I have just visited a builder of belt-driven production machines. They need an AC servo motor to stand on a machine bed, with a timing pulley on its shaft: 3,000 sets a year. The builder looks after its machines at a fixed yearly price. Its crew wants to change an axis with bolts and plugs alone, with no electrical setting-up on site, and to replace the bare motor or the pulley separately. It is a middle-priced product: price counts, but so does a second service call.

**Duty.** 600 W; 1.91 N m up to 3,000 rpm, 5.7 N m peak, 5,000 rpm top speed, both ways. The shaft must carry 196 N across at the belt and 69 N along. The axis is level and need not hold with the power off.

**Their drive.** Three-phase, 200 V, 3.6 A rated, 11 A peak. It reads 2,500 lines with index and eight-pole commutation tracks as differential pairs, and supplies 5 V at 0.25 A. Plugs: four ways at 5.08 mm and fifteen at 4.14 mm, on leads of at least 150 mm.

**Their machine.** Half-inch belt, L pitch, 14-tooth pulley, running level to one side. The shaft lies 56 mm above the bed. Two M8 holes in the bed are 72 mm apart, centred on the shaft line, 59 mm behind the belt's centre plane; they can be reached only from the sides. The belt needs at least 14 mm of adjustment.

**Motor face.** The usual 80 mm one: pilot 70 h7 by 3 mm, four M6 on a 90 mm circle, shaft 16 h6 by 40 mm with a 5 mm key.

**Room, without leads.** 205 mm long, 140 wide, 110 high; at most 3.2 kg. Indoors, up to 40 °C, belt dust, no washing.

We machine, grind, press, wind, balance and paint in house. Regular suppliers cover castings, forgings, sections, sheet metal, sintered parts, plastics and rubber.

The designer's answer:

**What a 14-tooth pulley asks of the shaft**

The pitch radius is 14 × 9.525 / 2π = 21.2 mm. Rated torque therefore pulls the belt with 1.91 / 0.0212 = 90 N, and peak torque with 269 N. The brief asks the shaft to carry 196 N, and the peak exceeds that before any belt tension is added. The ratio and belt belong to the customer, so I size the metal for 269 N and report the conflict.

**Direct drive, on a separate bracket**

A 3:1 gearhead would allow a smaller motor. For 5,000 rpm at the shaft that motor would turn at 15,000, and eight poles would then put 1,000 Hz through the iron. Direct drive stays at 333 Hz and has no gears to wear.

A foot cast onto the motor would save a piece. The crew, however, wants to replace the bare motor, and the standard face has to stay. So the motor hangs by its flange on an angle bracket whose foot runs back beneath it to the bed's holes. No brake is needed.

**Torque from a 72 mm stack**

The 80 mm face leaves room for a stator of 72 mm outside and 43 mm bore, 45 mm long. Rated torque asks for a shear of 1.91 / (2π × 0.0215² × 0.045) = 15 kPa in the gap.

Twelve teeth each carry their own coil. A distributed winding in 24 slots would span 45°, about 22 mm of arc at 27.5 mm radius, against 14 mm for a tooth coil, and its end turns would cross. Each coil has 44 turns of 0.63 mm wire, four coils to a phase, in star. I estimate 0.53 N m/A when hot: 0.53 × 3.6 = 1.9 N m, with no margin. At 5,000 rpm the motor generates 0.53 × 524 / √3 = 160 V between leads, against the 200 V supply; the winding's drop under load comes on top and is still to be worked out.

Stator and rotor sheets are 0.5 mm M400-50A, 90 of each per motor. At 270,000 a year, stamping dies are the natural choice. Bonding varnish on the strip holds the stacks together.

Eight loaf-shaped magnets sit on flats of the core, and the finished rotor runs 0.5 mm clear of the stator. At 5,000 rpm each 10.5 g magnet pulls outward with about 55 N, so a wound glass band backs up the glue.

**Keeping the stack tight in a hot frame**

Current density is 3.6 / 0.312 = 11.5 A/mm², which is high. The heat must leave through the frame, so the stack is shrunk in, 0.06 to 0.18 mm tight. Heating the aluminium to 180 °C opens the bore by 0.26 mm, enough to drop the stack in.

Aluminium outgrows steel by 0.0008 mm per degree on 72 mm, so the loosest fit lets go near 96 °C. I estimate the frame at 94 °C under full load. That is too close to rely on, so a 3 mm pin stands in a notch of the stack and can take the whole peak: 5.7 / 0.034 = 168 N, or 24 MPa of shear.

A frame that hot also burns a hand at a touch, and its black paint gives no hint of it. A yellow hot-surface label, 30 × 15 mm, therefore sits on top of the frame, on the plain strip between the grooves. Its adhesive is rated to 120 °C.

**Housing: a section between two castings**

A one-piece die-cast housing would need draft: 1° over 77 mm is 1.3 mm a side, all to be bored away. An extruded 6063 frame has none and brings its cooling grooves with it. The two shields have hubs, pockets and bosses and the encoder cover is a deep cup, which suits die-cast A380 at this volume. Their seats are turned afterwards. Four M4 × 90 screws clamp the frame between the shields, and O-rings seal the three spigots.

**Bearings and thrust**

The belt runs 38 mm ahead of the front bearing's centre, and the bearings are 80 mm apart. At 196 N the front one carries 196 × 118 / 80 = 289 N and the rear one 93 N; at the peak these become 397 and 128 N. A sealed 6204 and 6202 suit the shaft sizes. With 179 N of thrust and preload the 6204 feels 0.56 × 289 + 2 × 179 = 520 N, so its 12.7 kN rating gives about 49,000 h at 5,000 rpm. Grease life near 94 °C must be worked out before release.

Bending stresses the C45 shaft most at the 15.5 mm grinding relief, where the peak's 269 N × 26.5 mm gives 20 MPa. Tripled for the notch, that is 60 MPa against about 250 MPa in fatigue.

The front bearing locates the shaft, held by a circlip and a steel keeper plate. The rear one floats, because the frame grows more than the shaft. A wave washer squeezed by 1.5 mm at 73 N/mm loads it with 110 N, more than the 69 N of thrust. Without the keeper, a harder push while fitting the pulley would slide the shaft back.

**An encoder set once, in the works**

A bare disc and reader would cost less, but their gap would depend on our bearings and a clean bench. I buy a 35 mm encoder with its own bearings. Its hub sits on a taper of the shaft, and a sprung coupling stops the body from turning. Slots in the coupling trim it 10° each way, 40° electrical. The works sets it to the rotor, so the crew has nothing to align.

**Pulley and bracket**

The pulley is cut from toothed 6061 bar, with 14 mm between its flanges for the 12.7 mm belt. At the peak the key carries 5.7 / 0.008 = 713 N, about 21 MPa on 17 × 2 mm of flank. Two M5 set screws lie below the groove floors, clear of the belt.

The bracket is cut from an extruded 6061 angle with a 10 mm upright and an 8 mm foot. Two M6 screws at opposite corners hold the motor; peak torque asks 5.7 / 0.09 = 63 N of each. The belt's tilt adds 269 × 29.5 / 72 = 110 N, little beside an M6 preload. Two foot slots give 16 mm of travel along the belt. There is at least 9 mm between foot and frame, enough for a 5.3 mm high M8 hexagon head and a spanner from the side.

**Leads and earth**

Four wires leave through a moulded outlet on the frame's side. A cable tie inside takes a pull on the power lead, as a crimped ferrule does for the encoder lead. The earth lug sits on a bare seat in the rear shield. Both leads must be tied clear of the belt on the machine.

**Assembly and service**

The hot frame takes the stator from the rear, over the pin. The rotor enters from the front, already carrying its bearings and the front shield, guided by a fixture against the magnets' pull. Rear shield, tie screws, outlet, encoder and cover follow, then warning label, bracket, key and pulley.

On site, once the motor has cooled, two bolts and two plugs free the set, and two screws free the motor from its bracket. To change the pulley, the crew slackens the belt, lifts it off and loosens two set screws. An encoder change is workshop work, because it has to be set again.

**Check against the brief**

- Torque, power and speed: to be tested. Rated torque has no margin on paper, and the peak 2%: 0.53 × 11 = 5.8 N m. A shortfall needs a longer stack.
- 200 V, 3.6 A and 11 A: to be tested.
- Shaft load, 196 N across and 69 N along: met for strength, by the sums above; grease life is open.
- Peak torque within 196 N at the belt: missed. The pull is 269 N. Even with a slack belt, 196 N corresponds to only 4.2 N m, so this stays open: the customer must limit the peaks, take a larger pulley or confirm the higher pull.
- Encoder signals and supply: met by the bought unit, which draws the whole 0.25 A.
- Motor face, shaft height, bed holes, belt and plugs: met, with a 70 h7 pilot, M6 on 90 mm, 56 mm height, holes 72 mm apart and 59 mm behind the belt, 14 L grooves, and 4 and 15 ways at 5.08 and 4.14 mm.
- Belt adjustment: met, 16 mm for 14.
- Leads: met, about 220 mm for 150.
- Room: met, 182.5 × 124 × 96 mm in 205 × 140 × 110; the width is the 108 mm foot over its 16 mm of travel.
- Mass: met on an estimate of 2.85 kg, under 3.2.
- No setting-up on site, and separate motor and pulley: met.
- 40 °C surroundings: to be tested, because of the current density. Above class F's 155 °C the winding needs thicker wire in a longer stack.
- Belt dust: to be tested. The shaft leaves through a 0.4 mm gap with no lip seal; only the bearing's own seal lies behind it. If dust passes, the front shield needs a lip seal.
- Price: not costed; suppliers' quotes are needed.

design.py (build123d, millimetres) builds the pieces and their assembly, and ends with product, the parts list, where each made piece names the folder of its shop programs. Its other words: bodies: what moves as one, the first standing still; joins: how the copies of a body hold; joints: a tree, each at 0 in the pose drawn; cables: drawn only; order: each copy with the way it comes from, and how far; show: about six seconds of the product at work; stands: false if it is held, hung or bolted down; mounted: what a wall, door or bench holds; part_of: the larger machine; carries: the load of its use; yearly: how many are made in a year; spec: the ratings, loads, sizes and flows of such a product; drives: what moves each axis; tolerances: datums, sizes and fits that matter, by piece. Part 1 of 2:

FILE: design.py
"""600 W AC servo motor (80 mm flange, 12 slots, 8 poles, optical encoder) on an angle bracket, with an L-pitch timing pulley."""
import math

from build123d import *


# The motor's pieces are built about their own Z, which points to the rear; their +X is the side of the leads.
# A name that ends in _Y is a station along the shaft, measured rearward from the flange face.
AXIS_H = 56
DRAFT, CORE_DRAFT, CAST_STOCK, CAST_R, LEAD_IN = 1, 3, 0.6, 0.8, 0.5
CAP_HEADS = {2: (3.8, 1.5), 2.5: (4.5, 2), 3: (5.5, 2.5), 4: (7, 3), 6: (10, 5)}  # ISO 4762: head, key
TAP_DRILL = {2: 1.6, 2.5: 2.05, 3: 2.5, 4: 3.3, 5: 4.2, 6: 5}
CLEAR = {2: 2.4, 2.5: 2.9, 3: 3.4, 4: 4.5, 6: 6.6}
CORD, GROOVE_W, GROOVE_DEPTH, SPIGOT_PLAY = 1.5, 2, 1.15, 0.03  # O-rings on the three spigots

# Flange: 70 h7 pilot, four holes for M6 on a 90 circle
FLANGE, FLANGE_T, FLANGE_CORNER_D, PILOT_D, PILOT_H, MOUNT_R = 80, 8, 104, 70, 3, 45

# Frame
FRAME_Y, FRAME_L, FRAME_W, BAND_W, BAND_R, WAIST_D, WAIST_R = 11, 77, 78, 48, 2.5, 77.5, 3
FLUTE_W, FLUTE_AT, FLUTE_FLOOR_D = 2.5, (9.4, 14.3, 19.2), 76.6
TIE_X, TIE_Z, TIE_L = 34.5, 20, 90
FRONT_SEAT_D, STATOR_D, SPIGOT_L, SPIGOT_WALL = 70, 72, 4.5, 3.2
WIRE_Y, WIRE_HOLE_D, BUSH_SINK_D, BUSH_SINK, OUTLET_SCREW_Y, OUTLET_SCREW_Z = 80, 6.5, 7.5, 0.8, 75.2, 6  # the screws' tips are the stack's rear stop
PIN_Y, PIN_Z, PIN_D, PIN_L, PIN_PRESS, PIN_PLAY, PIN_NOTCH_R = 68, 9, 3, 6, 0.02, 0.1, 0.4  # the stator's pin, under the outlet's gasket
REAR_Y = FRAME_Y + FRAME_L
LABEL_Y, LABEL_L, LABEL_W, LABEL_T = 49.5, 30, 15, 0.2  # on top, on the plain middle between the flutes

# Sealed bearings (bore, outside, width, outside of the inner ring)
FRONT_BEARING, REAR_BEARING = (20, 47, 14, 28.6), (15, 35, 11, 21.4)
KEEPER_Y, KEEPER_NIP = FRAME_Y + SPIGOT_L, 0.2  # the outer ring stands 0.08 to 0.2 proud of the shield, so the keeper clamps it
FRONT_END_Y = KEEPER_Y - KEEPER_NIP
FRONT_BEARING_Y, REAR_BEARING_Y = KEEPER_Y - FRONT_BEARING[2], 83
KEEPER_T, KEEPER_D, KEEPER_BORE, KEEPER_R, KEEPER_SCREW_L, KEEPER_SINK_D = 3, 65, 40, 28.5, 16, 6
FRONT_WALL, FRONT_RECESS_D, FRONT_HOLE_D, FRONT_HUB_D, POCKET_FLOOR_Y, KEEPER_BOSS_W = 2.5, 41, 20.8, 54, 2, 7
FLANGE_RECESS, FLANGE_RECESS_R, FLANGE_RECESS_W, FLANGE_RECESS_ARCS = 6, 38.2, 2.8, ((15, 22), (38.5, 75))
WAVE_GAP, WAVE_FREE, WAVE_T, WAVE_D, WAVE_BORE = 2, 3.5, 0.5, 35.04, 28  # 73 N/mm: 110 N of preload against 69 N of rated thrust
CLIP_T, CLIP_GROOVE_W, CLIP_GROOVE_D = 1.2, 1.3, 19  # DIN 471 for 20

# Rear shield and encoder cover
REAR_T, REAR_CORNER_R = 4.5, 3.5
LOCK_D, LOCK_BORE, LOCK_T = 7, 4.1, 1.2  # DIN 7980 for M4
REAR_WEB, REAR_HUB_D, REAR_HOLE_D, COVER_SEAT_D, COVER_SPIGOT_L = 3.5, 42, 11, 47, 5.5
EARTH_R, EARTH_ANGLE, EARTH_SEAT, EARTH_SPOT_D, EARTH_SCREW_L, BOSS_D = 27, 112, -1.7, 8, 5, 7.5  # the earth screw lies sunk, 3 off the end turns and 10 off any splice
COVER_Y = REAR_Y + REAR_T
COVER_D, COVER_L, COVER_EDGE, COVER_DRAFT = 51, 50, 1.5, 0.75
COVER_FLANGE_D, COVER_FLANGE_T, COVER_SCREW_R, COVER_END, COVER_SEAT_L, COVER_CORE_D, COVER_CORE_DRAFT = 66, 3, 29.5, 2.5, 11.5, 46.4, 1.2
GROMMET_Y, GROMMET_HOLE_D, GROMMET_D, GROMMET_GRIP, GROMMET_IN, GROMMET_OUT = 104, 9.5, 11.5, 0.3, 21.6, 34
FERRULE_D, FERRULE_L, FERRULE_T = 6.6, 9, 0.6

# Stator: 12 teeth, 44 turns on each, four coils a phase in star; 0.53 N m/A at the shaft when hot, 2.5 ohm between leads
TEETH, SHEET_T, SHEETS, STACK_Y, STATOR_BORE, SHRINK = 12, 0.5, 90, 28.5, 43, 0.1
STACK_L = SHEETS * SHEET_T
STACK_LIMITS, STACK_SEAT_LIMITS = [-0.03, 0.06], [-0.021, 0.009]  # on the sheet's rim, and K7 in the frame
TOOTH_W, TOOTH_ROOT, TOOTH_NECK, TOOTH_TIP, SLOT_MOUTH, PEG_R, PEG_D, PEG_L = 6, 31.5, 23.4, 22.2, 2.2, 33.3, 2, 2
# Insulation for 200 V: 2.5 or more of creepage from the winding to the core, and 3 of air from the end turns to the keeper and the rear shield
LINER_T, CUFF, WEDGE_OUT, BOBBIN_T, BOBBIN_EDGE, BOBBIN_H, BOBBIN_D, BOBBIN_BORE, BOBBIN_WALL, PEG_PLAY = 0.25, 2.6, 4.5, 3, 1, 7, 69, 43.4, 1.3, 0.3
COIL_TURNS, COIL_WIRE, COIL_END, NEEDLE_LANE, SPLICE_D, SPLICE_L, SPLICE_R = 44, 0.63, 4, 1.6, 3, 9, 28.8
LINK_D, LINK_R, LEAD_R = 1.3, (23.8, 25.2, 26.6), 31.3  # lanes on the end turns: the three phases' links in glass sleeving, and the lead that passes a splice
HALF_SLOT = 180 / TEETH
COIL_IN, COIL_OUT, COIL_CORE = TOOTH_NECK + 2 * LINER_T, TOOTH_ROOT - LINER_T, TOOTH_W + 2 * LINER_T
COIL_TOP_Y = STACK_Y + STACK_L + BOBBIN_T + COIL_END

# Rotor: 0.5 running gap; the magnets lie against the front balance ring and are shorter than the shortest stack, so the rear ring never touches them
POLES, ROTOR_D, BAND_T, MAGNET_L, MAGNET_T, MAGNET_EDGE, MAGNET_W, RIB_H = 8, 42, 0.3, STACK_L - 0.5, 3, 1.2, 13, 0.6
CORE_SEAT_D, RING_PRESS, CORE_PRESS, STACK_PIN_R, STACK_PIN_D, RING_D, RING_T = 22, 0.05, 0.05, 14.3, 3, 41, 4
CORE_BORE_LIMITS = [-0.03, 0.03]  # the punched bore is tight on the shaft at both
CORE_BORE, CORE_KEY_Y, CORE_KEYWAY_TO, CORE_KEYWAY_PLAY, CORE_KEYWAY_R = CORE_SEAT_D + RING_PRESS - CORE_PRESS, STACK_Y + STACK_L / 2, 13.4, 0.1, 0.4
CORE_FLAT = ROTOR_D / 2 - BAND_T - MAGNET_T

# Shaft: 16 h6 x 40 with a DIN 6885 keyway; journals k5; 1 in 10 taper for the encoder
SHAFT_D, SHAFT_OUT, SHAFT_CHAMFER, CENTRE_D, KEY_W, KEY_L, KEY_DEPTH, KEY_ANGLE = 16, 40, 0.8, 3.35, 5, 25, 3, 180
JOURNAL_FIT, COLLAR_D, REAR_SHOULDER_D, STUB_D, RELIEF = 0.01, 26, 19, 10, 0.25
TAPER_Y, TAPER_END_Y, TAPER_END_D, TAPER, HUB_THREAD_L = 102, 113.5, 6.5, 0.1, 9

# Encoder: a 35 mm unit with its own bearings, optics and line drivers; 2,500 lines, index and three commutation tracks
ENCODER_Y, ENCODER_D, ENCODER_L, NOSE_D, NOSE_L, ENCODER_FLAT, FLAT_L, WELL_D, WELL_DEPTH, CAP_T = 105.5, 35, 22, 26, 4.5, 16, 6, 12, 6, 1.5
HUB_Y, HUB_D, HUB_L, HUB_PLAY, HUB_SCREW_Y, HUB_SINK_D, HUB_SLOT, JACK_D = 103.5, 10, 21, 0.4, 118, 6, 2, 4
SOCKET_Y, SOCKET_X, SOCKET_W, SOCKET_H, SOCKET_DEPTH, PLUG_OUT = 122.5, 12, 15.4, 2, 3.2, 2.5
# Its stator coupling: two wings on a 40 circle, whose arc slots let the body turn 10 degrees each way, and two ears on the body's flats
SPRING_Y = COVER_Y + COVER_SPIGOT_L
SPRING_T, SPRING_H, SPRING_BORE, SPRING_BEND, EAR_W, EAR_L, EAR_ANGLES = 0.2, 6, 25, 0.8, 10, 11, (45, 225)
WING_R, WING_W, WING_END_R, WING_SLOT_W, WING_TRIM, WING_ANGLES = 20, 12, 23, 2.2, 10, (135, 315)
EAR_SCREW_Y, SPRING_SCREW_L = ENCODER_Y + NOSE_L + FLAT_L / 2, 5

# Pulley: 14 grooves to ISO 5294, section L, for a half-inch belt
PULLEY_Y, GROOVES, PULLEY_D, PULLEY_FACE, GROOVE_FLOOR_W, GROOVE_H, GROOVE_FLANK, GROOVE_R = -29.5, 14, 41.7, 14, 3.05, 2.67, 20, 0.5
PULLEY_L, PULLEY_NECK_D, STAKE_D, PULLEY_PLAY, KEYWAY_TO, SET_SCREW_L, SET_ANGLES = 18, 33, 34.6, 0.02, 10.3, 6, (0, -4 * 360 / GROOVES)
RIM_D, RIM_T, RIM_FLAT_D, RIM_FLARE, RIM_PLAY = 48, 1.5, 40, 9, 0.25

# Bracket
UPRIGHT_W, UPRIGHT_T, UPRIGHT_CORNER, OPENING_D, BRACKET_EDGE = 87, 10, 5, 60, 1.5
FOOT_W, FOOT_L, FOOT_T, FOOT_CORNER, SLOT_W, SLOT_X, SLOT_Y = 108, 50, 8, 8, 9, 36, 29.5
SLOT_TRAVEL = 16  # 12.4 to slip the belt over the pulley's flange, the rest to tension it
BRACKET_ROOT_R, RECESS_DEPTH, RECESS_PLAY = 4, 3.2, 0.02
UPRIGHT_H = AXIS_H + FLANGE / 2

# Power outlet
OUTLET_Y, OUTLET_L, OUTLET_W, OUTLET_H, OUTLET_SIDE_H, OUTLET_TOP_W, OUTLET_EDGE = 74.5, 22, 23, 11.8, 7.6, 9, 1.5
OUTLET_WALL, OUTLET_BOSS_D, OUTLET_SINK_D, OUTLET_SEAT_H, NOTCH_W, NOTCH_H, GASKET_T, GASKET_GAP, OUTLET_FOOT_D = 2, 7.4, 5, 6.6, 7, 7.6, 1.5, 1.2, 5
GROMMET_LIP, GROMMET_RIM, STRAP_W, STRAP_T, STRAP_HEAD = 2, 0.8, 2.5, 1, (4.4, 4.4, 3.4)
OUTLET_X = FRAME_W / 2 + GASKET_GAP

# Leads: points are x, y and height over the shaft
WIRE_D, WIRE_PITCH, WIRE_X, SLEEVE_D, SHRINK_WALL, SHRINK_FROM, SIGNAL_D = 1.8, 2, 44.4, 10, 0.5, 0.885, 5.8
SLEEVE_WAY = [(45, 58, -1), (48, 46, -7), (52, 35, -12), (57, 22, -15), (64, 9, -13), (73, 4, -7), (81, 5, 1), (84, 9, 11), (84, 16, 24),
              (83, 24, 35), (81, 35, 41), (80, 52, 41), (78, 71, 36), (75, 89, 30), (70, 101, 25), (65, 109, 21), (61, 114, 17)]
SIGNAL_WAY = [(42, 103, 0), (50, 100, 0), (57, 94, -1), (64, 81, -1), (68, 65, 0), (70, 49, 2), (70, 32, 5), (68, 19, 5), (64, 7, 3), (58, -3, -2),
              (44, -15, -13), (34, -21, -21), (22, -25, -27), (4, -27, -29)]
POWER_PLUG_AT, POWER_PLUG_TURN, POWER_PLUG_TILT, POWER_PITCH, POWER_BODY, POWER_SILO = (56, 120, 5), -11, 36, 5.08, (7.4, 22, 13), 11  # Commercial Mate-N-Lok, 1 x 4
SIGNAL_PLUG_AT, SIGNAL_PLUG_TURN, SIGNAL_PITCH, SIGNAL_BODY, SIGNAL_SILO = (-28, -24.5, -28), -7.5, 4.14, (14, 22.4, 14), 9.7  # Mini-Universal Mate-N-Lok, 3 x 5
RELIEF_W, RELIEF_H, RELIEF_L, RELIEF_LAP, RELIEF_NOSE, RELIEF_WINDOW, RELIEF_WINDOW_AT = 18.5, 25, 7, 3.5, 9, 1.4, (-3.5, -0.7)
JACKET_END, CORE_D, PAIR_D, LOOP_R, LOOP_OUT, LOOP_IN, LOOP_END = 8.5, 0.6, 1.2, 3.8, 21.1, 19.7, -8


def tan(angle):
    return math.tan(math.radians(angle))


def polar(r, angle):
    return r * math.cos(math.radians(angle)), r * math.sin(math.radians(angle))


def turned(point, angle):
    x, y = point
    return polar(math.hypot(x, y), math.degrees(math.atan2(y, x)) + angle)


DIAGONALS = (45, 135, 225, 315)
MOUNT_HOLES = [polar(MOUNT_R, a) for a in DIAGONALS]
KEEPER_HOLES = [polar(KEEPER_R, a) for a in DIAGONALS]
COVER_HOLES = [polar(COVER_SCREW_R, a) for a in DIAGONALS]
STACK_PINS = [polar(STACK_PIN_R, a) for a in DIAGONALS]
TIE_HOLES = [(i * TIE_X, j * TIE_Z) for i, j in ((1, 1), (-1, 1), (-1, -1), (1, -1))]
WING_HOLES = [polar(WING_R, a) for a in WING_ANGLES]
EARTH_HOLE = polar(EARTH_R, EARTH_ANGLE)
TOOTH_ANGLES = [HALF_SLOT * (2 * k + 1) for k in range(TEETH)]
PEGS = [polar(PEG_R, a) for a in TOOTH_ANGLES[1::3]]
OUTLET_HOLES = [(OUTLET_SCREW_Y - OUTLET_Y, s * OUTLET_SCREW_Z) for s in (1, -1)]
POWER_WAYS = [(0, (k - 1.5) * POWER_PITCH) for k in range(4)]
SIGNAL_WAYS = [(i * SIGNAL_PITCH, j * SIGNAL_PITCH) for i in (-1, 0, 1) for j in (-2, -1, 0, 1, 2)]


def half_section(points):
    """A turned outline from (radius, z) points; a third number rounds that corner."""
    with BuildSketch(Plane.XZ) as section:
        Polygon(*[p[:2] for p in points], align=None)
        for r, z, corner in (p for p in points if len(p) == 3):
            fillet(section.vertices().sort_by_distance((r, z, 0))[0], corner)
    return section.sketch


def disc(d, bore=0, z=0):
    with BuildSketch(Plane.XY.offset(z)) as face:
        Circle(d / 2)
        if bore:
            Circle(bore / 2, mode=Mode.SUBTRACT)
    return face.sketch


def circles(d, places, z=0):
    with BuildSketch(Plane.XY.offset(z)) as faces:
        with Locations(*places):
            Circle(d / 2)
    return faces.sketch


def cross_outline(width, corner, z=0):
    """Four raised bands round a waist: the outline that frame and shields share."""
    with BuildSketch(Plane.XY.offset(z)) as outline:
        Rectangle(width, BAND_W)
        Rectangle(BAND_W, width)
        Circle(WAIST_D / 2)
        corners = outline.vertices().group_by(lambda v: round(math.hypot(v.X, v.Y), 2))
        fillet(corners[-1], corner)
        fillet(outline.vertices().group_by(lambda v: round(math.hypot(v.X, v.Y), 2))[0], WAIST_R)
    return outline.sketch


def spigot_points(seat_d, root, tip):
    """A spigot with its O-ring groove and lead-in, from the shoulder at z = root to its end at z = tip."""
    r, way = (seat_d - SPIGOT_PLAY) / 2, math.copysign(1, tip - root)
    floor, middle = seat_d / 2 - GROOVE_DEPTH, (root + tip) / 2
    a, b = middle - way * GROOVE_W / 2, middle + way * GROOVE_W / 2
    return [(r, root), (r, a), (floor, a), (floor, b), (r, b), (r, tip - way * LEAD_IN), (r - LEAD_IN, tip)]


# ---- Housing

def frame_section():
    """The extruded section: three flutes each side of a plain middle; beside the tie screws one, which leaves the outlet's gasket a plain land."""
    with BuildSketch() as flutes:
        with Locations(*[(s * x, 0) for x in FLUTE_AT for s in (1, -1)]):
            Rectangle(FLUTE_W, 2 * FRAME_W)
        with Locations(*[(0, s * FLUTE_AT[1]) for s in (1, -1)]):
            Rectangle(2 * FRAME_W, FLUTE_W)
        Circle(FLUTE_FLOOR_D / 2, mode=Mode.SUBTRACT)
    outline = cross_outline(FRAME_W, BAND_R)
    with BuildSketch() as section:
        add(outline)
        add(flutes.sketch, mode=Mode.SUBTRACT)
        with Locations(*TIE_HOLES):
            Circle(CLEAR[4] / 2, mode=Mode.SUBTRACT)
    return section.sketch


FRAME_BORE = [(FRONT_SEAT_D / 2 + LEAD_IN, 0), (FRONT_SEAT_D / 2, LEAD_IN / tan(30)), (FRONT_SEAT_D / 2, STACK_Y - FRAME_Y), (STATOR_D / 2, STACK_Y - FRAME_Y),
              (STATOR_D / 2, FRAME_L - LEAD_IN / tan(30)), (STATOR_D / 2 + LEAD_IN, FRAME_L)]


def make_frame():
    with BuildPart() as frame:
        extrude(frame_section(), FRAME_L)
        revolve(half_section([(0, 0), *FRAME_BORE, (0, FRAME_L)]), Axis.Z, mode=Mode.SUBTRACT)
        with BuildSketch(Plane.YZ):
            with Locations((0, WIRE_Y - FRAME_Y)):
                Circle(WIRE_HOLE_D / 2)
            with Locations(*[(s * OUTLET_SCREW_Z, OUTLET_SCREW_Y - FRAME_Y) for s in (1, -1)]):
                Circle(2.5 / 2)
            with Locations((PIN_Z, PIN_Y - FRAME_Y)):
                Circle((PIN_D - PIN_PRESS) / 2)
        extrude(amount=FRAME_W, mode=Mode.SUBTRACT)
        with Locations(Plane.YZ.offset(FRAME_W / 2)), Locations((0, WIRE_Y - FRAME_Y)):
            Hole(BUSH_SINK_D / 2, BUSH_SINK)
    return frame.part


def flange_outline(z):
    with BuildSketch(Plane.XY.offset(z)) as outline:
        Rectangle(FLANGE, FLANGE)
        Circle(FLANGE_CORNER_D / 2, mode=Mode.INTERSECT)
        fillet(outline.vertices(), BAND_R)
    return outline.sketch


def front_pockets():
    """Four cored pockets between the bearing hub and the spigot, parted by the keeper screws' bosses."""
    with BuildSketch(Plane.XY.offset(FRONT_END_Y + CAST_STOCK)) as pockets:
        Circle(FRONT_SEAT_D / 2 - SPIGOT_WALL)
        Circle(FRONT_HUB_D / 2, mode=Mode.SUBTRACT)
        for angle in DIAGONALS[:2]:
            Rectangle(FLANGE, KEEPER_BOSS_W, rotation=angle, mode=Mode.SUBTRACT)
        fillet(pockets.vertices(), 1.8)
    return pockets.sketch


def flange_recesses():
    """The flange face is cored out round the pilot, so that its heavy corners freeze sound."""
    with BuildSketch(Plane.XY.offset(-CAST_STOCK)) as recesses:
        for start, end in FLANGE_RECESS_ARCS:
            arc = Edge.make_circle(FLANGE_RECESS_R, start_angle=start, end_angle=end)
            SlotArc(arc, FLANGE_RECESS_W)
        mirror(about=Plane.XZ)
        mirror(about=Plane.YZ)
    return recesses.sketch


def front_casting():
    s, top, nose = CAST_STOCK, FRONT_END_Y + CAST_STOCK, -PILOT_H - CAST_STOCK
    pilot, seat, bore, floor = PILOT_D / 2 + s, FRONT_SEAT_D / 2 + s, FRONT_BEARING[1] / 2 - s / 2, FRONT_WALL - PILOT_H
    with BuildPart() as casting:
        extrude(flange_outline(-s), FLANGE_T + s, taper=DRAFT)
        extrude(cross_outline(FLANGE, REAR_CORNER_R, -s), FRAME_Y + 2 * s, taper=DRAFT)
        revolve(half_section([(0, nose), (pilot - 0.2, nose), (pilot, -s, CAST_R), (pilot + 1, -s), (seat + 1, FRAME_Y + s), (seat, FRAME_Y + s, CAST_R),
                              (seat - 0.2, top), (0, top)]), Axis.Z)
        revolve(half_section([(0, nose), (FRONT_HOLE_D / 2 - s, nose), (FRONT_HOLE_D / 2 - s / 2, floor), (FRONT_RECESS_D / 2 - 0.3, floor, CAST_R),
                              (FRONT_RECESS_D / 2, FRONT_BEARING_Y + s), (bore - 0.5, FRONT_BEARING_Y + s, CAST_R), (bore, top), (0, top)]), Axis.Z, mode=Mode.SUBTRACT)
        extrude(front_pockets(), POCKET_FLOOR_Y - top, taper=CORE_DRAFT, mode=Mode.SUBTRACT)
        fillet(casting.edges().filter_by_position(Axis.Z, POCKET_FLOOR_Y - 0.01, POCKET_FLOOR_Y + 0.01), CAST_R)
        extrude(circles(CLEAR[6] - s / 2, MOUNT_HOLES, FLANGE_T), -FLANGE_T - s, taper=CORE_DRAFT, mode=Mode.SUBTRACT)
        extrude(circles(TAP_DRILL[4] - s / 4, TIE_HOLES, FRAME_Y + s), -FLANGE_T, taper=CORE_DRAFT, mode=Mode.SUBTRACT)
        extrude(circles(KEEPER_SINK_D - s, KEEPER_HOLES, nose), POCKET_FLOOR_Y - nose, taper=CORE_DRAFT, mode=Mode.SUBTRACT)
        extrude(circles(CLEAR[3] - s / 2, KEEPER_HOLES, top), FRAME_Y / 2 - top, taper=CORE_DRAFT, mode=Mode.SUBTRACT)
        extrude(flange_recesses(), FLANGE_RECESS + s, taper=CORE_DRAFT, mode=Mode.SUBTRACT)
        fillet(casting.edges().filter_by_position(Axis.Z, FLANGE_RECESS - 0.01, FLANGE_RECESS + 0.01), CAST_R)
    return casting.part


FRONT_PILOT = [((PILOT_D - SPIGOT_PLAY) / 2 - LEAD_IN, -PILOT_H), ((PILOT_D - SPIGOT_PLAY) / 2, LEAD_IN - PILOT_H), ((PILOT_D - SPIGOT_PLAY) / 2, 0)]
FRONT_SPIGOT = spigot_points(FRONT_SEAT_D, FRAME_Y, FRONT_END_Y)
FRONT_SEAT = [(FRONT_BEARING[1] / 2 + LEAD_IN, FRONT_END_Y), (FRONT_BEARING[1] / 2, FRONT_END_Y - LEAD_IN), (FRONT_BEARING[1] / 2, FRONT_BEARING_Y)]
KEEPER_SCREW_Y = KEEPER_Y + KEEPER_T - KEEPER_SCREW_L


def make_front_shield():
    casting = front_casting()
    with BuildPart() as shield:
        add(casting)
        revolve(half_section([(FRONT_HOLE_D / 2, -PILOT_H), *FRONT_PILOT, (FLANGE, 0), (FLANGE, FRAME_Y), *FRONT_SPIGOT, *FRONT_SEAT,
                              (FRONT_HOLE_D / 2, FRONT_BEARING_Y)]), Axis.Z, mode=Mode.INTERSECT)
        extrude(circles(CLEAR[6], MOUNT_HOLES), FRAME_Y, mode=Mode.SUBTRACT)
        extrude(circles(4, TIE_HOLES), FRAME_Y, mode=Mode.SUBTRACT)  # M4
        with Locations(Plane((0, 0, -PILOT_H), x_dir=(1, 0, 0), z_dir=(0, 0, -1))), Locations(*KEEPER_HOLES):
            CounterBoreHole(CLEAR[3] / 2, KEEPER_SINK_D / 2, KEEPER_SCREW_Y + PILOT_H)
    return shield.part


REAR_FLOOR = REAR_BEARING_Y + REAR_BEARING[2] + WAVE_GAP - REAR_Y
REAR_END = REAR_T + COVER_SPIGOT_L
REAR_HUB_END = REAR_BEARING_Y - REAR_Y


def rear_casting():
    s, web, lean = CAST_STOCK, REAR_T - REAR_WEB, 0.3
    seat, inner, hub, bore, boss = STATOR_D / 2 + s, STATOR_D / 2 - SPIGOT_WALL, REAR_HUB_D / 2, REAR_BEARING[1] / 2 - s / 2, COVER_SEAT_D / 2 + s
    with BuildPart() as casting:
        extrude(cross_outline(FRAME_W, REAR_CORNER_R, -s), REAR_T + 2 * s, taper=DRAFT)
        revolve(half_section([(0, REAR_HUB_END - s), (hub, REAR_HUB_END - s), (hub, -SPIGOT_L - s), (seat - 0.2, -SPIGOT_L - s), (seat, -s, CAST_R), (seat + 1, -s),
                              (seat + 1, REAR_T + s), (boss, REAR_T + s, CAST_R), (boss - 0.2, REAR_END + s), (0, REAR_END + s)]), Axis.Z)
        revolve(half_section([(hub, REAR_HUB_END - s), (inner + lean, REAR_HUB_END - s), (inner, web, CAST_R), (hub + lean, web, CAST_R)]), Axis.Z, mode=Mode.SUBTRACT)
        revolve(half_section([(0, REAR_HUB_END - s), (bore, REAR_HUB_END - s), (bore - 0.5, REAR_FLOOR - s, CAST_R), (REAR_HOLE_D / 2 - s / 2, REAR_FLOOR - s),
                              (REAR_HOLE_D / 2 - s, REAR_END + s), (0, REAR_END + s)]), Axis.Z, mode=Mode.SUBTRACT)
        extrude(circles(BOSS_D + 0.7, COVER_HOLES, web), -web - SPIGOT_L - s, taper=CORE_DRAFT)
        extrude(circles(BOSS_D, [EARTH_HOLE], web), EARTH_SEAT - web - s, taper=CORE_DRAFT)
        fillet(casting.edges().filter_by(GeomType.CIRCLE).filter_by(lambda e: (e.arc_center - Vector(*EARTH_HOLE, web)).length < 0.01), CAST_R)
    return casting.part


REAR_SPIGOT = spigot_points(STATOR_D, 0, -SPIGOT_L)
REAR_SEAT = [(REAR_BEARING[1] / 2 + LEAD_IN, REAR_HUB_END), (REAR_BEARING[1] / 2 + 0.005, REAR_HUB_END + LEAD_IN), (REAR_BEARING[1] / 2 + 0.005, REAR_FLOOR)]
COVER_SPIGOT = spigot_points(COVER_SEAT_D, REAR_T, REAR_END)
M3_THREAD_L, M2_THREAD_L, DRILL_PAST, EARTH_THREAD_L, EARTH_DRILL_PAST = 6, 6, 1.2, 4.6, 0.8


def make_rear_shield():
    casting = rear_casting()
    with BuildPart() as shield:
        add(casting)
        revolve(half_section([(REAR_HOLE_D / 2, REAR_FLOOR), *REAR_SEAT[::-1], (REAR_HUB_D / 2 + 1, REAR_HUB_END), (REAR_HUB_D / 2 + 1, -SPIGOT_L), *REAR_SPIGOT[::-1], (FLANGE, 0),
                              (FLANGE, REAR_T), *COVER_SPIGOT, (REAR_HOLE_D / 2, REAR_END)]), Axis.Z, mode=Mode.INTERSECT)
        extrude(circles(CLEAR[4], TIE_HOLES), REAR_T, mode=Mode.SUBTRACT)
        extrude(circles(EARTH_SPOT_D, [EARTH_HOLE], EARTH_SEAT), -SPIGOT_L, mode=Mode.SUBTRACT)  # a bare seat for the earth lug
        for d, holes, z, thread, past in ((3, COVER_HOLES, REAR_T, -M3_THREAD_L, -DRILL_PAST), (2, WING_HOLES, REAR_END, -M2_THREAD_L, -DRILL_PAST),
                                          (3, [EARTH_HOLE], EARTH_SEAT, EARTH_THREAD_L, EARTH_DRILL_PAST)):  # blind, so that none passes the O-rings
            extrude(circles(d, holes, z), thread, mode=Mode.SUBTRACT)
            extrude(circles(TAP_DRILL[d], holes, z), thread + past, mode=Mode.SUBTRACT)
    return shield.part


def cover_casting():
    s, r, core, roof = CAST_STOCK, COVER_D / 2, COVER_CORE_D / 2, COVER_L - COVER_END
    with BuildPart() as casting:
        with BuildSketch(Plane.XZ) as section:
            Polygon((core, -s), (COVER_FLANGE_D / 2, -s), (COVER_FLANGE_D / 2 - 0.2, COVER_FLANGE_T), (r, COVER_FLANGE_T), (r - (COVER_L - COVER_FLANGE_T) * tan(COVER_DRAFT), COVER_L),
                    (0, COVER_L), (0, roof), (core - (roof + s) * tan(COVER_CORE_DRAFT), roof), align=None)
            fillet(section.vertices().filter_by(lambda v: v.X > 1 and v.Y > roof - 1), COVER_EDGE)
            fillet(section.vertices().sort_by_distance((r, COVER_FLANGE_T, 0))[0], 0.8)
        revolve(axis=Axis.Z)
    return casting.part


COVER_SEAT = [(COVER_SEAT_D / 2 + LEAD_IN, 0), (COVER_SEAT_D / 2, LEAD_IN / tan(30)), (COVER_SEAT_D / 2, COVER_SEAT_L), (COVER_SEAT_D / 2 - 1, COVER_SEAT_L + 2)]


def make_encoder_cover():
    casting = cover_casting()
    with BuildPart() as cover:
        add(casting)
        revolve(half_section([(0, -1), (FLANGE, -1), (FLANGE, 0), *COVER_SEAT, (0, COVER_SEAT[-1][1])]), Axis.Z, mode=Mode.SUBTRACT)
        extrude(circles(CLEAR[3], COVER_HOLES), COVER_FLANGE_T, mode=Mode.SUBTRACT)
        with BuildSketch(Plane.YZ):
            with Locations((0, GROMMET_Y - COVER_Y)):
                Circle(GROMMET_HOLE_D / 2)
        extrude(amount=COVER_D, mode=Mode.SUBTRACT)
    return cover.part


def make_keeper():
    with BuildPart() as keeper:
        extrude(disc(KEEPER_D, KEEPER_BORE), KEEPER_T)
        with Locations(*KEEPER_HOLES):
            Hole(3 / 2)
    return keeper.part


def outlet_section(x, inset, lean):
    """The outlet's cross-section at x along the motor; inset gives the room inside."""
    half, side, top = OUTLET_W / 2 - inset, OUTLET_SIDE_H - inset / 2, OUTLET_H - inset
    with BuildSketch(Plane.YZ.offset(x)) as section:
        Polygon((-half, 0), (half, 0), (half - side * lean, side), (OUTLET_TOP_W / 2 - inset / 4, top), (inset / 4 - OUTLET_TOP_W / 2, top), (side * lean - half, side), align=None)
        fillet(section.vertices().filter_by(lambda v: v.Y > 1), 3 - inset)
    return section.sketch


def outlet_plan(inset, corner):
    with BuildSketch() as plan:
        RectangleRounded(OUTLET_L - 2 * inset, OUTLET_W + 0.2 - 2 * inset, corner)
    return plan.sketch


def outlet_block(inset):
    with BuildPart() as block:
        extrude(outlet_section(-OUTLET_L, inset, tan(2 * DRAFT)), 2 * OUTLET_L)
        extrude(outlet_plan(inset, 1 if inset else OUTLET_EDGE), OUTLET_H + 1, taper=DRAFT, mode=Mode.INTERSECT)
    return block.part


def make_outlet():
    """X runs along the motor to the rear, Z away from the frame."""
    block, room = outlet_block(0), outlet_block(OUTLET_WALL)
    with BuildPart() as outlet:
        add(block)
        add(room, mode=Mode.SUBTRACT)
        extrude(circles(OUTLET_BOSS_D, OUTLET_HOLES), OUTLET_H, taper=-DRAFT)
        add(block, mode=Mode.INTERSECT)
        extrude(circles(OUTLET_FOOT_D, OUTLET_HOLES), -GASKET_GAP, taper=DRAFT)  # feet that land on the frame and set the gasket's squeeze
        extrude(circles(CLEAR[2.5], OUTLET_HOLES, -GASKET_GAP), GASKET_GAP + OUTLET_SEAT_H, taper=-DRAFT / 2, mode=Mode.SUBTRACT)
        extrude(circles(OUTLET_SINK_D, OUTLET_HOLES, OUTLET_SEAT_H), OUTLET_H, taper=-DRAFT, mode=Mode.SUBTRACT)
        with BuildSketch(Plane.YZ.offset(-OUTLET_L / 2 - 1)):
            Trapezoid(NOTCH_W + 0.3, NOTCH_H, 90 - 2 * DRAFT, align=(Align.CENTER, Align.MIN))
        extrude(amount=OUTLET_WALL + 2, mode=Mode.SUBTRACT)
    return outlet.part


GASKET_WINDOW, GASKET_WINDOW_D, GASKET_HOLE_D = (WIRE_Y - OUTLET_Y - 0.5, 0), 5.8, OUTLET_FOOT_D + 0.2


def make_gasket():
    with BuildPart() as gasket:
        with BuildSketch():
            RectangleRounded(OUTLET_L, OUTLET_W, OUTLET_EDGE)
            with Locations(GASKET_WINDOW):
                Circle(GASKET_WINDOW_D / 2, mode=Mode.SUBTRACT)
            with Locations(*OUTLET_HOLES):
                Circle(GASKET_HOLE_D / 2, mode=Mode.SUBTRACT)
        extrude(amount=GASKET_T)
    return gasket.part


def bracket_outline():
    """The bracket from the front, at its front face."""
    with BuildSketch(Plane.XZ.offset(UPRIGHT_T)) as outline:
        Rectangle(UPRIGHT_W, UPRIGHT_H, align=(Align.CENTER, Align.MIN))
        Rectangle(FOOT_W, FOOT_T, align=(Align.CENTER, Align.MIN))
        fillet(outline.vertices().filter_by(lambda v: abs(abs(v.X) - UPRIGHT_W / 2) < 0.1), UPRIGHT_CORNER)
    return outline.sketch


def bracket_section():
    """The extruded angle: y, z."""
    with BuildSketch(Plane.YZ) as section:
        with Locations((-UPRIGHT_T, 0)):
            Rectangle(UPRIGHT_T, UPRIGHT_H, align=Align.MIN)
            Rectangle(FOOT_L, FOOT_T, align=Align.MIN)
        fillet(section.vertices().sort_by_distance((0, FOOT_T, 0))[0], BRACKET_ROOT_R)
    return section.sketch


FOOT_END = FOOT_L - UPRIGHT_T
FOOT_PLAN = [(-FOOT_W / 2, -UPRIGHT_T), (FOOT_W / 2, -UPRIGHT_T), (FOOT_W / 2, FOOT_END - FOOT_CORNER), (FOOT_W / 2 - FOOT_CORNER, FOOT_END),
             (FOOT_CORNER - FOOT_W / 2, FOOT_END), (-FOOT_W / 2, FOOT_END - FOOT_CORNER)]
FOOT_SLOTS = [(s * SLOT_X, SLOT_Y) for s in (1, -1)]  # for M8 hexagon bolts, which a spanner reaches from the side, behind the flange


def make_bracket():
    with BuildPart() as bracket:
        extrude(bracket_outline(), -FOOT_L)
        with BuildSketch(Plane.XZ):
            with Locations((0, AXIS_H)):
                Circle(OPENING_D / 2)
        extrude(amount=FOOT_L, both=True, mode=Mode.SUBTRACT)
        fillet(bracket.edges().group_by(Axis.Y)[0].filter_by(lambda e: e.center().Z > 1), BRACKET_EDGE)
        extrude(bracket_section(), FOOT_W, both=True, mode=Mode.INTERSECT)
        with BuildSketch():
            Polygon(*FOOT_PLAN, align=None)
            with Locations(*FOOT_SLOTS):
                SlotCenterToCenter(SLOT_TRAVEL, SLOT_W, mode=Mode.SUBTRACT)
        extrude(amount=UPRIGHT_H, mode=Mode.INTERSECT)
        with Locations(Plane((0, 0, AXIS_H), x_dir=(1, 0, 0), z_dir=(0, 1, 0))):
            Hole((PILOT_D + RECESS_PLAY) / 2, RECESS_DEPTH)  # 70 H7 for the motor's pilot
            with Locations((0, 0, -LEAD_IN)):
                Cone(PILOT_D / 2, PILOT_D / 2 + LEAD_IN, LEAD_IN, align=(Align.CENTER, Align.CENTER, Align.MIN), mode=Mode.SUBTRACT)
            with Locations(*MOUNT_HOLES):
                Hole(6 / 2, UPRIGHT_T)
    return bracket.part


# ---- Stator

def slot_side(inset=0.0):
    """Half a slot about +X, from the tooth's tip to the slot's bottom corner; inset gives the inside of the liner."""
    root, flank = TOOTH_ROOT - inset, -TOOTH_W / 2 - inset
    tip = TOOTH_TIP * tan(HALF_SLOT) - SLOT_MOUTH / 2 / math.cos(math.radians(HALF_SLOT))
    points = [(TOOTH_TIP + 1.2 * inset, -tip), (TOOTH_NECK + 0.5 * inset, flank), (root, flank), (root, -root * tan(HALF_SLOT))]
    return [turned(p, HALF_SLOT) for p in points]


def mirrored(points):
    return [(x, -y) for x, y in points[::-1]]


SLOT = [(STATOR_BORE / 2 - 1, SLOT_MOUTH / 2), *slot_side()]
SLOT = (SLOT + mirrored(SLOT)[1:])[::-1]


PIN_NOTCH_X, PIN_NOTCH_W = FRAME_W / 2 - PIN_L - PIN_PLAY, PIN_D + PIN_PLAY


def core_outline(d, bore, notches):
    """Yoke and teeth; a notch in the rim, behind a tooth, slides over the frame's pin."""
    with BuildSketch() as outline:
        Circle(d / 2)
        Circle(bore / 2, mode=Mode.SUBTRACT)
        with PolarLocations(0, TEETH):
            Polygon(*SLOT, align=None, mode=Mode.SUBTRACT)
        with Locations(*[(PIN_NOTCH_X, across) for across in notches]):
            RectangleRounded(PIN_L, PIN_NOTCH_W, PIN_NOTCH_R, align=(Align.MIN, Align.CENTER), mode=Mode.SUBTRACT)
    return outline.sketch


def make_stator_sheet():
    with BuildPart() as sheet:
        extrude(core_outline(STATOR_D + SHRINK, STATOR_BORE, [PIN_Z]), SHEET_T)
        extrude(circles(PEG_D, PEGS), SHEET_T, mode=Mode.SUBTRACT)
    return sheet.part


def make_slot_liner():
    """It stands CUFF past each end of the stack all round the slot, backed by the end insulator."""
    outer, inner = slot_side(), slot_side(LINER_T)
    with BuildPart() as liner:
        with BuildSketch(Plane.XY.offset(-CUFF)):
            Polygon(*(outer + mirrored(outer)[1:] + (inner + mirrored(inner)[1:])[::-1])[::-1], align=None)
        extrude(amount=STACK_L + 2 * CUFF)
    return liner.part


def make_slot_wedge():
    """Its flanges lap the liner and shut the slot's mouth; its web parts the two phases in the slot."""
    (tip, neck), (back_tip, back_neck) = slot_side(LINER_T)[:2], slot_side(2 * LINER_T)[:2]
    half = [tip, neck, back_neck, back_tip, (back_tip[0], LINER_T / 2), (COIL_OUT + 1, LINER_T / 2)]
    with BuildPart() as wedge:
        with BuildSketch(Plane.XY.offset(-WEDGE_OUT)):
            Polygon(*(half + mirrored(half))[::-1], align=None)
        extrude(amount=STACK_L + 2 * WEDGE_OUT)
    return wedge.part


def insulator_walls(outline):
    """One on each tooth's shoe, and one behind each coil."""
    with BuildSketch(Plane.XY.offset(BOBBIN_T)) as walls:
        RegularPolygon(TOOTH_NECK, TEETH, major_radius=False)
        with PolarLocations(TOOTH_ROOT + BOBBIN_WALL / 2, TEETH, HALF_SLOT):
            Rectangle(BOBBIN_WALL, 2 * TOOTH_W)
        add(outline, mode=Mode.INTERSECT)
    return walls.sketch


def make_end_insulator():
    """Carries the core's outline on past the liners' cuffs, with round edges under the wire; its walls keep the coils off the rotor and the frame."""
    outline = core_outline(BOBBIN_D, BOBBIN_BORE, [PIN_Z, -PIN_Z])
    with BuildPart() as insulator:
        extrude(outline, BOBBIN_T)
        with BuildSketch(*[Plane.YZ.rotated((0, 0, a)).offset(COIL_IN - LINER_T) for a in TOOTH_ANGLES]):
            with Locations((0, BOBBIN_T)):
                Rectangle(COIL_CORE, 2 * BOBBIN_EDGE)
            RectangleRounded(TOOTH_W, 2 * BOBBIN_T, BOBBIN_EDGE, mode=Mode.SUBTRACT)
        extrude(amount=TOOTH_ROOT - COIL_IN + LINER_T, mode=Mode.SUBTRACT)
        extrude(insulator_walls(outline), BOBBIN_H - BOBBIN_T, dir=(0, 0, 1), taper=DRAFT)
        extrude(circles(PEG_D - PEG_PLAY, PEGS), -PEG_L)
    return insulator.part


def make_coil():
    """About the tooth on +X, centred on the stack."""
    window = STACK_L + 2 * BOBBIN_T
    with BuildPart() as coil:
        for r in (COIL_IN, COIL_OUT):
            with BuildSketch(Plane.YZ.offset(r)):
                RectangleRounded(2 * r * tan(HALF_SLOT) - NEEDLE_LANE, window + 2 * COIL_END, COIL_END)
        loft()
        with BuildSketch(Plane.YZ):
            RectangleRounded(COIL_CORE, window, BOBBIN_T - CUFF)
        extrude(amount=STATOR_D, mode=Mode.SUBTRACT)
    return coil.part


def make_splice():
    with BuildPart() as splice:
        Cylinder(SPLICE_D / 2, SPLICE_L, rotation=(90, 0, 0))
        fillet(splice.edges().filter_by(GeomType.CIRCLE), 0.5)
    return splice.part


# ---- Rotor

def taper_r(y):
    return (TAPER_END_D + (TAPER_END_Y - y) * TAPER) / 2


FRONT_R, CORE_R, REAR_R = (FRONT_BEARING[0] + JOURNAL_FIT) / 2, (CORE_SEAT_D + RING_PRESS) / 2, (REAR_BEARING[0] + JOURNAL_FIT) / 2
CORE_FROM, CORE_TO, JOURNAL_END = STACK_Y - RING_T, STACK_Y + STACK_L + RING_T + 1, REAR_BEARING_Y + REAR_BEARING[2] + 1
SHAFT_FRONT = [(SHAFT_D / 2 - SHAFT_CHAMFER, -SHAFT_OUT), (SHAFT_D / 2, SHAFT_CHAMFER - SHAFT_OUT), (SHAFT_D / 2, -PILOT_H), (FRONT_R - LEAD_IN, -PILOT_H),
               (FRONT_R, LEAD_IN - PILOT_H), (FRONT_R, KEEPER_Y), (COLLAR_D / 2, KEEPER_Y)]
SHAFT_REAR = [(COLLAR_D / 2, CORE_FROM), (CORE_R, CORE_FROM), (CORE_R, CORE_TO - 1), (CORE_R - LEAD_IN, CORE_TO), (REAR_SHOULDER_D / 2, CORE_TO), (REAR_SHOULDER_D / 2, REAR_BEARING_Y),
              (REAR_R, REAR_BEARING_Y), (REAR_R, JOURNAL_END - 1), (REAR_R - LEAD_IN, JOURNAL_END), (STUB_D / 2, JOURNAL_END), (STUB_D / 2, TAPER_Y), (taper_r(TAPER_Y), TAPER_Y),
              (taper_r(TAPER_END_Y - 0.3), TAPER_END_Y - 0.3), (TAPER_END_D / 2 - 0.3, TAPER_END_Y)]
# Grooves (floor diameter, front edge): the circlip's, and a relief for the grinding wheel at each shoulder
SHAFT_GROOVES = [(SHAFT_D - 2 * RELIEF, -PILOT_H - CLIP_GROOVE_W), (CLIP_GROOVE_D, FRONT_BEARING_Y - CLIP_GROOVE_W), (FRONT_BEARING[0] - 2 * RELIEF, KEEPER_Y - CLIP_GROOVE_W),
                 (CORE_SEAT_D - 2 * RELIEF, CORE_FROM), (REAR_BEARING[0] - 2 * RELIEF, REAR_BEARING_Y)]


def make_shaft():
    with BuildPart() as shaft:
        revolve(half_section([(0, CENTRE_D / 2 / tan(30) - SHAFT_OUT), (CENTRE_D / 2, -SHAFT_OUT), *SHAFT_FRONT, *SHAFT_REAR, (0, TAPER_END_Y)]), Axis.Z)
        for floor_d, y in SHAFT_GROOVES:
            extrude(disc(COLLAR_D, floor_d, y), CLIP_GROOVE_W, mode=Mode.SUBTRACT)
        with BuildSketch(Plane.YZ.offset(SHAFT_D / 2 - KEY_DEPTH)):
            with Locations((0, -SHAFT_OUT)):
                SlotOverall(2 * KEY_L, KEY_W, rotation=90)
        extrude(amount=KEY_W, mode=Mode.SUBTRACT)
        with BuildSketch(Plane.YZ.offset(CORE_SEAT_D / 2 - KEY_DEPTH)):
            with Locations((0, CORE_KEY_Y)):
                SlotOverall(KEY_L, KEY_W, rotation=90)
        extrude(amount=KEY_W, mode=Mode.SUBTRACT)
        with Locations((0, 0, TAPER_END_Y)):
            Hole(3 / 2, HUB_THREAD_L)
            Hole(TAP_DRILL[3] / 2, HUB_THREAD_L + DRILL_PAST)
    return shaft.part


MAGNET_SEAT = MAGNET_W / 2 + 0.05
ROTOR_OUTLINE = [turned(p, k * 360 / POLES) for k in range(POLES)
                 for p in ((CORE_FLAT + RIB_H, -MAGNET_SEAT), (CORE_FLAT, -MAGNET_SEAT), (CORE_FLAT, MAGNET_SEAT), (CORE_FLAT + RIB_H, MAGNET_SEAT))]


def make_rotor_sheet():
    with BuildPart() as sheet:
        with BuildSketch():
            Polygon(*ROTOR_OUTLINE, align=None)
            Circle(CORE_BORE / 2, mode=Mode.SUBTRACT)
            RectangleRounded(CORE_KEYWAY_TO, KEY_W + CORE_KEYWAY_PLAY, CORE_KEYWAY_R, align=(Align.MIN, Align.CENTER), mode=Mode.SUBTRACT)
            with Locations(*STACK_PINS):
                Circle(STACK_PIN_D / 2, mode=Mode.SUBTRACT)
        extrude(amount=SHEET_T)
    return sheet.part


def make_magnet():
    """A loaf, thin at its edges, for a near-sinusoidal field."""
    half, edge = MAGNET_W / 2, CORE_FLAT + MAGNET_EDGE
    with BuildPart() as magnet:
        with BuildSketch():
            with BuildLine():
                Polyline((edge, half), (CORE_FLAT, half), (CORE_FLAT, -half), (edge, -half))
                ThreePointArc((edge, -half), (CORE_FLAT + MAGNET_T, 0), (edge, half))
            make_face()
        extrude(amount=MAGNET_L)
    return magnet.part


def make_magnet_band():
    """Wound over the magnets, filled with resin, and turned round."""
    half, edge, pitch = MAGNET_W / 2, CORE_FLAT + MAGNET_EDGE, 360 / POLES
    with BuildSketch() as crowns:
        with BuildLine():
            for a in (k * pitch for k in range(POLES)):
                ThreePointArc(turned((edge, -half), a), polar(CORE_FLAT + MAGNET_T, a), turned((edge, half), a))
                Line(turned((edge, half), a), turned((edge, -half), a + pitch))
        make_face()
    with BuildPart() as band:
        extrude(disc(ROTOR_D), STACK_L)
        extrude(crowns.sketch, STACK_L, both=True, mode=Mode.SUBTRACT)
    return band.part


def make_balance_ring():
    with BuildPart() as ring:
        extrude(disc(RING_D, CORE_SEAT_D), RING_T)
        chamfer(ring.edges().filter_by(GeomType.CIRCLE), LEAD_IN)
    return ring.part


def pulley_section():
    floor, mouth = PULLEY_D / 2 - GROOVE_H, GROOVE_FLOOR_W / 2 + (GROOVE_H + 1) * tan(GROOVE_FLANK)
    with BuildSketch() as section:
        Circle(PULLEY_D / 2)
        with PolarLocations(0, GROOVES):
            Polygon((floor, -GROOVE_FLOOR_W / 2), (PULLEY_D / 2 + 1, -mouth), (PULLEY_D / 2 + 1, mouth), (floor, GROOVE_FLOOR_W / 2), align=None, mode=Mode.SUBTRACT)
        fillet(section.vertices(), GROOVE_R)
    return section.sketch


PULLEY_BORE_R = (SHAFT_D + PULLEY_PLAY) / 2
PULLEY_END = [(PULLEY_D, PULLEY_FACE / 2), (PULLEY_NECK_D / 2, PULLEY_FACE / 2), (PULLEY_NECK_D / 2, PULLEY_FACE / 2 + RIM_T), (STAKE_D / 2, PULLEY_FACE / 2 + RIM_T),
              (STAKE_D / 2, PULLEY_L / 2), (PULLEY_BORE_R + LEAD_IN, PULLEY_L / 2), (PULLEY_BORE_R, PULLEY_L / 2 - LEAD_IN)]


def make_pulley(end=PULLEY_END):
    """Each end's lip is rolled over its flange."""
    with BuildPart() as pulley:
        extrude(pulley_section(), PULLEY_L, both=True)
        revolve(half_section(end + mirrored(end)), Axis.Z, mode=Mode.INTERSECT)
        Box(KEYWAY_TO, KEY_W, 2 * PULLEY_L, align=(Align.MIN, Align.CENTER, Align.CENTER), mode=Mode.SUBTRACT)
        for angle in SET_ANGLES:  # M5
            with BuildSketch(Plane.YZ.rotated((0, 0, angle))):
                Circle(5 / 2)
            extrude(amount=PULLEY_D, mode=Mode.SUBTRACT)
    return pulley.part

def rim_line(r, lift):
    """The pulley flange's face from radius r outward; lift is 0 on the belt's side."""
    knee = RIM_FLAT_D / 2 - lift * tan(RIM_FLARE / 2)
    return [(r, lift), (knee, lift), (RIM_D / 2, lift + (RIM_D / 2 - knee) * tan(RIM_FLARE))]


def make_pulley_flange():
    bore = (PULLEY_NECK_D + RIM_PLAY) / 2
    with BuildPart() as flange:
        revolve(half_section(rim_line(bore, 0) + rim_line(bore, RIM_T)[::-1]), Axis.Z)
    return flange.part


# ---- Encoder, bought with its coupling, cap and plug

def make_encoder_body():
    """The fixed part. A step in its rear edge leaves a finger room at the socket."""
    bore, floor, row = (HUB_D + HUB_PLAY) / 2, ENCODER_L - WELL_DEPTH, SOCKET_Y - ENCODER_Y
    with BuildPart() as body:
        revolve(half_section([(bore, 0), (NOSE_D / 2, 0), (NOSE_D / 2, NOSE_L), (ENCODER_D / 2, NOSE_L), (ENCODER_D / 2, ENCODER_L, 1), (WELL_D / 2, ENCODER_L),
                              (WELL_D / 2, floor), (bore, floor)]), Axis.Z)
        with BuildSketch(Plane.XY.offset(NOSE_L)):
            with PolarLocations(ENCODER_FLAT, 2, EAR_ANGLES[0]):
                Rectangle(ENCODER_D, ENCODER_D, align=(Align.MIN, Align.CENTER))
        extrude(amount=FLAT_L, mode=Mode.SUBTRACT)
        with BuildSketch(*[Plane.YZ.rotated((0, 0, a)).offset(ENCODER_FLAT) for a in EAR_ANGLES]):
            with Locations((0, EAR_SCREW_Y - ENCODER_Y)):
                Circle(2 / 2)
        extrude(amount=-M2_THREAD_L, mode=Mode.SUBTRACT)
        with Locations((SOCKET_X, 0, row - 1.5 * SOCKET_H)):
            Box(ENCODER_D, ENCODER_D, ENCODER_L, align=(Align.MIN, Align.CENTER, Align.MIN), mode=Mode.SUBTRACT)
        with Locations((SOCKET_X, 0, row)):
            Box(SOCKET_DEPTH, SOCKET_W, SOCKET_H, align=(Align.MAX, Align.CENTER, Align.CENTER), mode=Mode.SUBTRACT)
    return body.part


def make_encoder_hub():
    """The turning part. A tubular key holds it by the slot in its end while the M3 screw locks the taper; the screw passes through an M4 thread, in which a jack screw lifts the hub off."""
    end, floor = HUB_Y + HUB_L, TAPER_END_Y + 1
    points = [(HUB_D / 2, HUB_Y), (HUB_D / 2, end), (HUB_SINK_D / 2, end), (HUB_SINK_D / 2, HUB_SCREW_Y), (JACK_D / 2, HUB_SCREW_Y), (JACK_D / 2, floor), (taper_r(floor), floor),
              (taper_r(HUB_Y + 0.3), HUB_Y + 0.3), (taper_r(HUB_Y) + 0.3, HUB_Y)]
    with BuildPart() as hub:
        revolve(half_section([(r, y - HUB_Y) for r, y in points]), Axis.Z)
        with Locations((0, 0, HUB_L)):
            Box(2 * HUB_D, HUB_SLOT, 2 * HUB_SLOT, mode=Mode.SUBTRACT)
    return hub.part


def make_encoder_spring():
    """A gimbal with bent legs, stiff only against turning: the wings' legs give along X, the ears along Y, and the ring along the shaft. Run-out of 0.03 makes 5 N and 100 MPa at most."""
    inner, outer, top, root, wide = ENCODER_FLAT, ENCODER_FLAT + SPRING_T, SPRING_H + SPRING_T, ENCODER_FLAT - SPRING_BEND, SPRING_BEND + SPRING_T
    wing = half_section([(root - 1, SPRING_H), (inner, SPRING_H, SPRING_BEND), (inner, 0, wide), (WING_END_R + 1, 0), (WING_END_R + 1, SPRING_T), (outer, SPRING_T, SPRING_BEND),
                         (outer, top, wide), (root - 1, top)])
    ear = half_section([(root - 1, SPRING_H), (outer, SPRING_H, wide), (outer, top + EAR_L), (inner, top + EAR_L), (inner, top, SPRING_BEND), (root - 1, top)])
    with BuildPart() as spring:
        with BuildSketch(Plane.XY.offset(SPRING_H)):
            RegularPolygon(root, 8, major_radius=False, rotation=180 / 8)
            Circle(SPRING_BORE / 2, mode=Mode.SUBTRACT)
        extrude(amount=SPRING_T)
        for angle in (0, 180):
            extrude(wing.rotate(Axis.Z, angle), WING_W / 2, both=True)
            extrude(ear.rotate(Axis.Z, angle + 90), EAR_W / 2, both=True)
        extrude(disc(2 * WING_END_R), top + EAR_L, mode=Mode.INTERSECT)
        with BuildSketch():
            with PolarLocations(0, 2):
                SlotArc(Edge.make_circle(WING_R, start_angle=-WING_TRIM, end_angle=WING_TRIM), WING_SLOT_W)
        extrude(amount=SPRING_T, mode=Mode.SUBTRACT)
        with BuildSketch(Plane.XZ):
            with Locations((0, EAR_SCREW_Y - SPRING_Y)):
                Circle(WING_SLOT_W / 2)
        extrude(amount=ENCODER_D, both=True, mode=Mode.SUBTRACT)
    return spring.part


def make_encoder_cap():
    """Shuts the well over the hub, and keeps the lead's loop off it."""
    with BuildPart() as cap:
        extrude(disc(WELL_D + 0.04), -CAP_T)
        chamfer(cap.edges().sort_by(Axis.Z)[0], 0.3)
        extrude(disc(WELL_D + 2), CAP_T / 2)
    return cap.part


def make_board_plug():
    with BuildPart() as plug:
        Box(SOCKET_DEPTH, SOCKET_W + 0.04, SOCKET_H + 0.04, align=(Align.MAX, Align.CENTER, Align.CENTER))
        Box(PLUG_OUT, SOCKET_W + 1.6, SOCKET_H + 0.7, align=(Align.MIN, Align.CENTER, Align.CENTER))
    return plug.part


# ---- Bought parts

def make_cap_screw(d, length):
    head, key = CAP_HEADS[d]
    with BuildPart() as screw:
        revolve(half_section([(0, -length), (0.4 * d, -length), (d / 2, 0.1 * d - length), (d / 2, 0), (head / 2, 0), (head / 2, 0.9 * d), (head / 2 - 0.1 * d, d), (0, d)]), Axis.Z)
        with BuildSketch(Plane.XY.offset(d)):
            RegularPolygon(key / 2, 6, major_radius=False)
        extrude(amount=-0.55 * d, mode=Mode.SUBTRACT)
    return screw.part


def make_earth_screw():
    """ISO 7380, M3."""
    with BuildPart() as screw:
        revolve(half_section([(0, -EARTH_SCREW_L), (1.15, -EARTH_SCREW_L), (1.5, 0.35 - EARTH_SCREW_L), (1.5, 0), (2.85, 0), (2.85, 0.25), (2.3, 1.05, 2), (1.15, 1.65), (0, 1.65)]), Axis.Z)
        with BuildSketch(Plane.XY.offset(1.65)):
            RegularPolygon(2 / 2, 6, major_radius=False)
        extrude(amount=-1.1, mode=Mode.SUBTRACT)
    return screw.part


def make_stator_pin():
    with BuildPart() as pin:
        extrude(disc(PIN_D), PIN_L)
        chamfer(pin.edges().filter_by(GeomType.CIRCLE), 0.3)
    return pin.part


def make_set_screw():
    with BuildPart() as screw:
        extrude(disc(5), -SET_SCREW_L)
        chamfer(screw.edges().sort_by(Axis.Z)[0], 0.6)
        with BuildSketch():
            RegularPolygon(2.5 / 2, 6, major_radius=False)
        extrude(amount=-2.3, mode=Mode.SUBTRACT)
    return screw.part


def make_lock_washer():
    with BuildPart() as washer:
        extrude(disc(LOCK_D, LOCK_BORE), LOCK_T)
        Box(LOCK_D, 0.4, 3 * LOCK_T, align=(Align.MIN, Align.CENTER, Align.CENTER), mode=Mode.SUBTRACT)
    return washer.part


def make_inner_ring(bearing):
    bore, _, width, ring = bearing
    with BuildPart() as inner:
        extrude(disc(ring, bore), width)
    return inner.part


def make_outer_ring(bearing):
    """With the balls and both seals."""
    _, outside, width, ring = bearing
    with BuildPart() as outer:
        extrude(disc(outside, ring + 0.6), width)
        chamfer(outer.edges().filter_by(GeomType.CIRCLE).sort_by(SortBy.RADIUS)[-2:], 0.3)
    return outer.part


def o_ring_bore(seat_d):
    return seat_d - 2 * CORD


def make_o_ring(seat_d):
    with BuildPart() as ring:
        Torus((o_ring_bore(seat_d) + CORD) / 2, CORD / 2)
    return ring.part


def make_circlip():
    with BuildPart() as clip:
        with BuildSketch():
            with Locations((-0.6, 0)):
                Circle(CLIP_GROOVE_D / 2 + 2)
            with PolarLocations(CLIP_GROOVE_D / 2 + 2, 2, -14, 56):
                Circle(2)
            Circle(CLIP_GROOVE_D / 2, mode=Mode.SUBTRACT)
            Rectangle(CLIP_GROOVE_D, 1.8, align=(Align.MIN, Align.CENTER), mode=Mode.SUBTRACT)
            with PolarLocations(CLIP_GROOVE_D / 2 + 2, 2, -14, 56):
                Circle(1, mode=Mode.SUBTRACT)
        extrude(amount=CLIP_T)
    return clip.part


def make_wave_washer():
    """Three waves, as fitted: 0.2 into the bearing's ring. Free, they are WAVE_FREE high."""
    rise = WAVE_GAP + 0.2 - WAVE_T
    rims = [Edge.make_spline([Vector(*polar(d / 2, a), rise * (1 - math.cos(math.radians(3 * a))) / 2) for a in range(0, 360, 15)], periodic=True) for d in (WAVE_BORE, WAVE_D)]
    with BuildPart() as washer:
        add(Solid.extrude(Face.make_surface_from_curves(*rims), (0, 0, WAVE_T)))
    return washer.part


def make_key():
    with BuildPart() as key:
        with BuildSketch():
            SlotOverall(KEY_L, KEY_W)
        extrude(amount=KEY_W)
    return key.part


LUG_T, LUG_L, LUG_BARREL_D, LUG_ANGLE, STAR_T = 0.8, 12, 3.2, -2, 0.4


def make_earth_lug():
    with BuildPart() as lug:
        with BuildSketch():
            Circle(3)
            Rectangle(LUG_L, 2.4, align=(Align.MIN, Align.CENTER))
            Circle(3.2 / 2, mode=Mode.SUBTRACT)
        extrude(amount=LUG_T)
        with BuildSketch(Plane.YZ.offset(LUG_L)):
            with Locations((0, LUG_T - LUG_BARREL_D / 2)):
                Circle(LUG_BARREL_D / 2)
        extrude(amount=-5)
    return lug.part


def make_star_washer():
    with BuildPart() as washer:
        with BuildSketch():
            Circle(6 / 2)
            Circle(3.2 / 2, mode=Mode.SUBTRACT)
            with PolarLocations(6 / 2, 6):
                Rectangle(1.4, 0.8, mode=Mode.SUBTRACT)
        extrude(amount=STAR_T)
    return washer.part


def make_warning_label():
    with BuildPart() as label:
        with BuildSketch():
            RectangleRounded(LABEL_L, LABEL_W, 1)
        extrude(amount=LABEL_T)
    return label.part
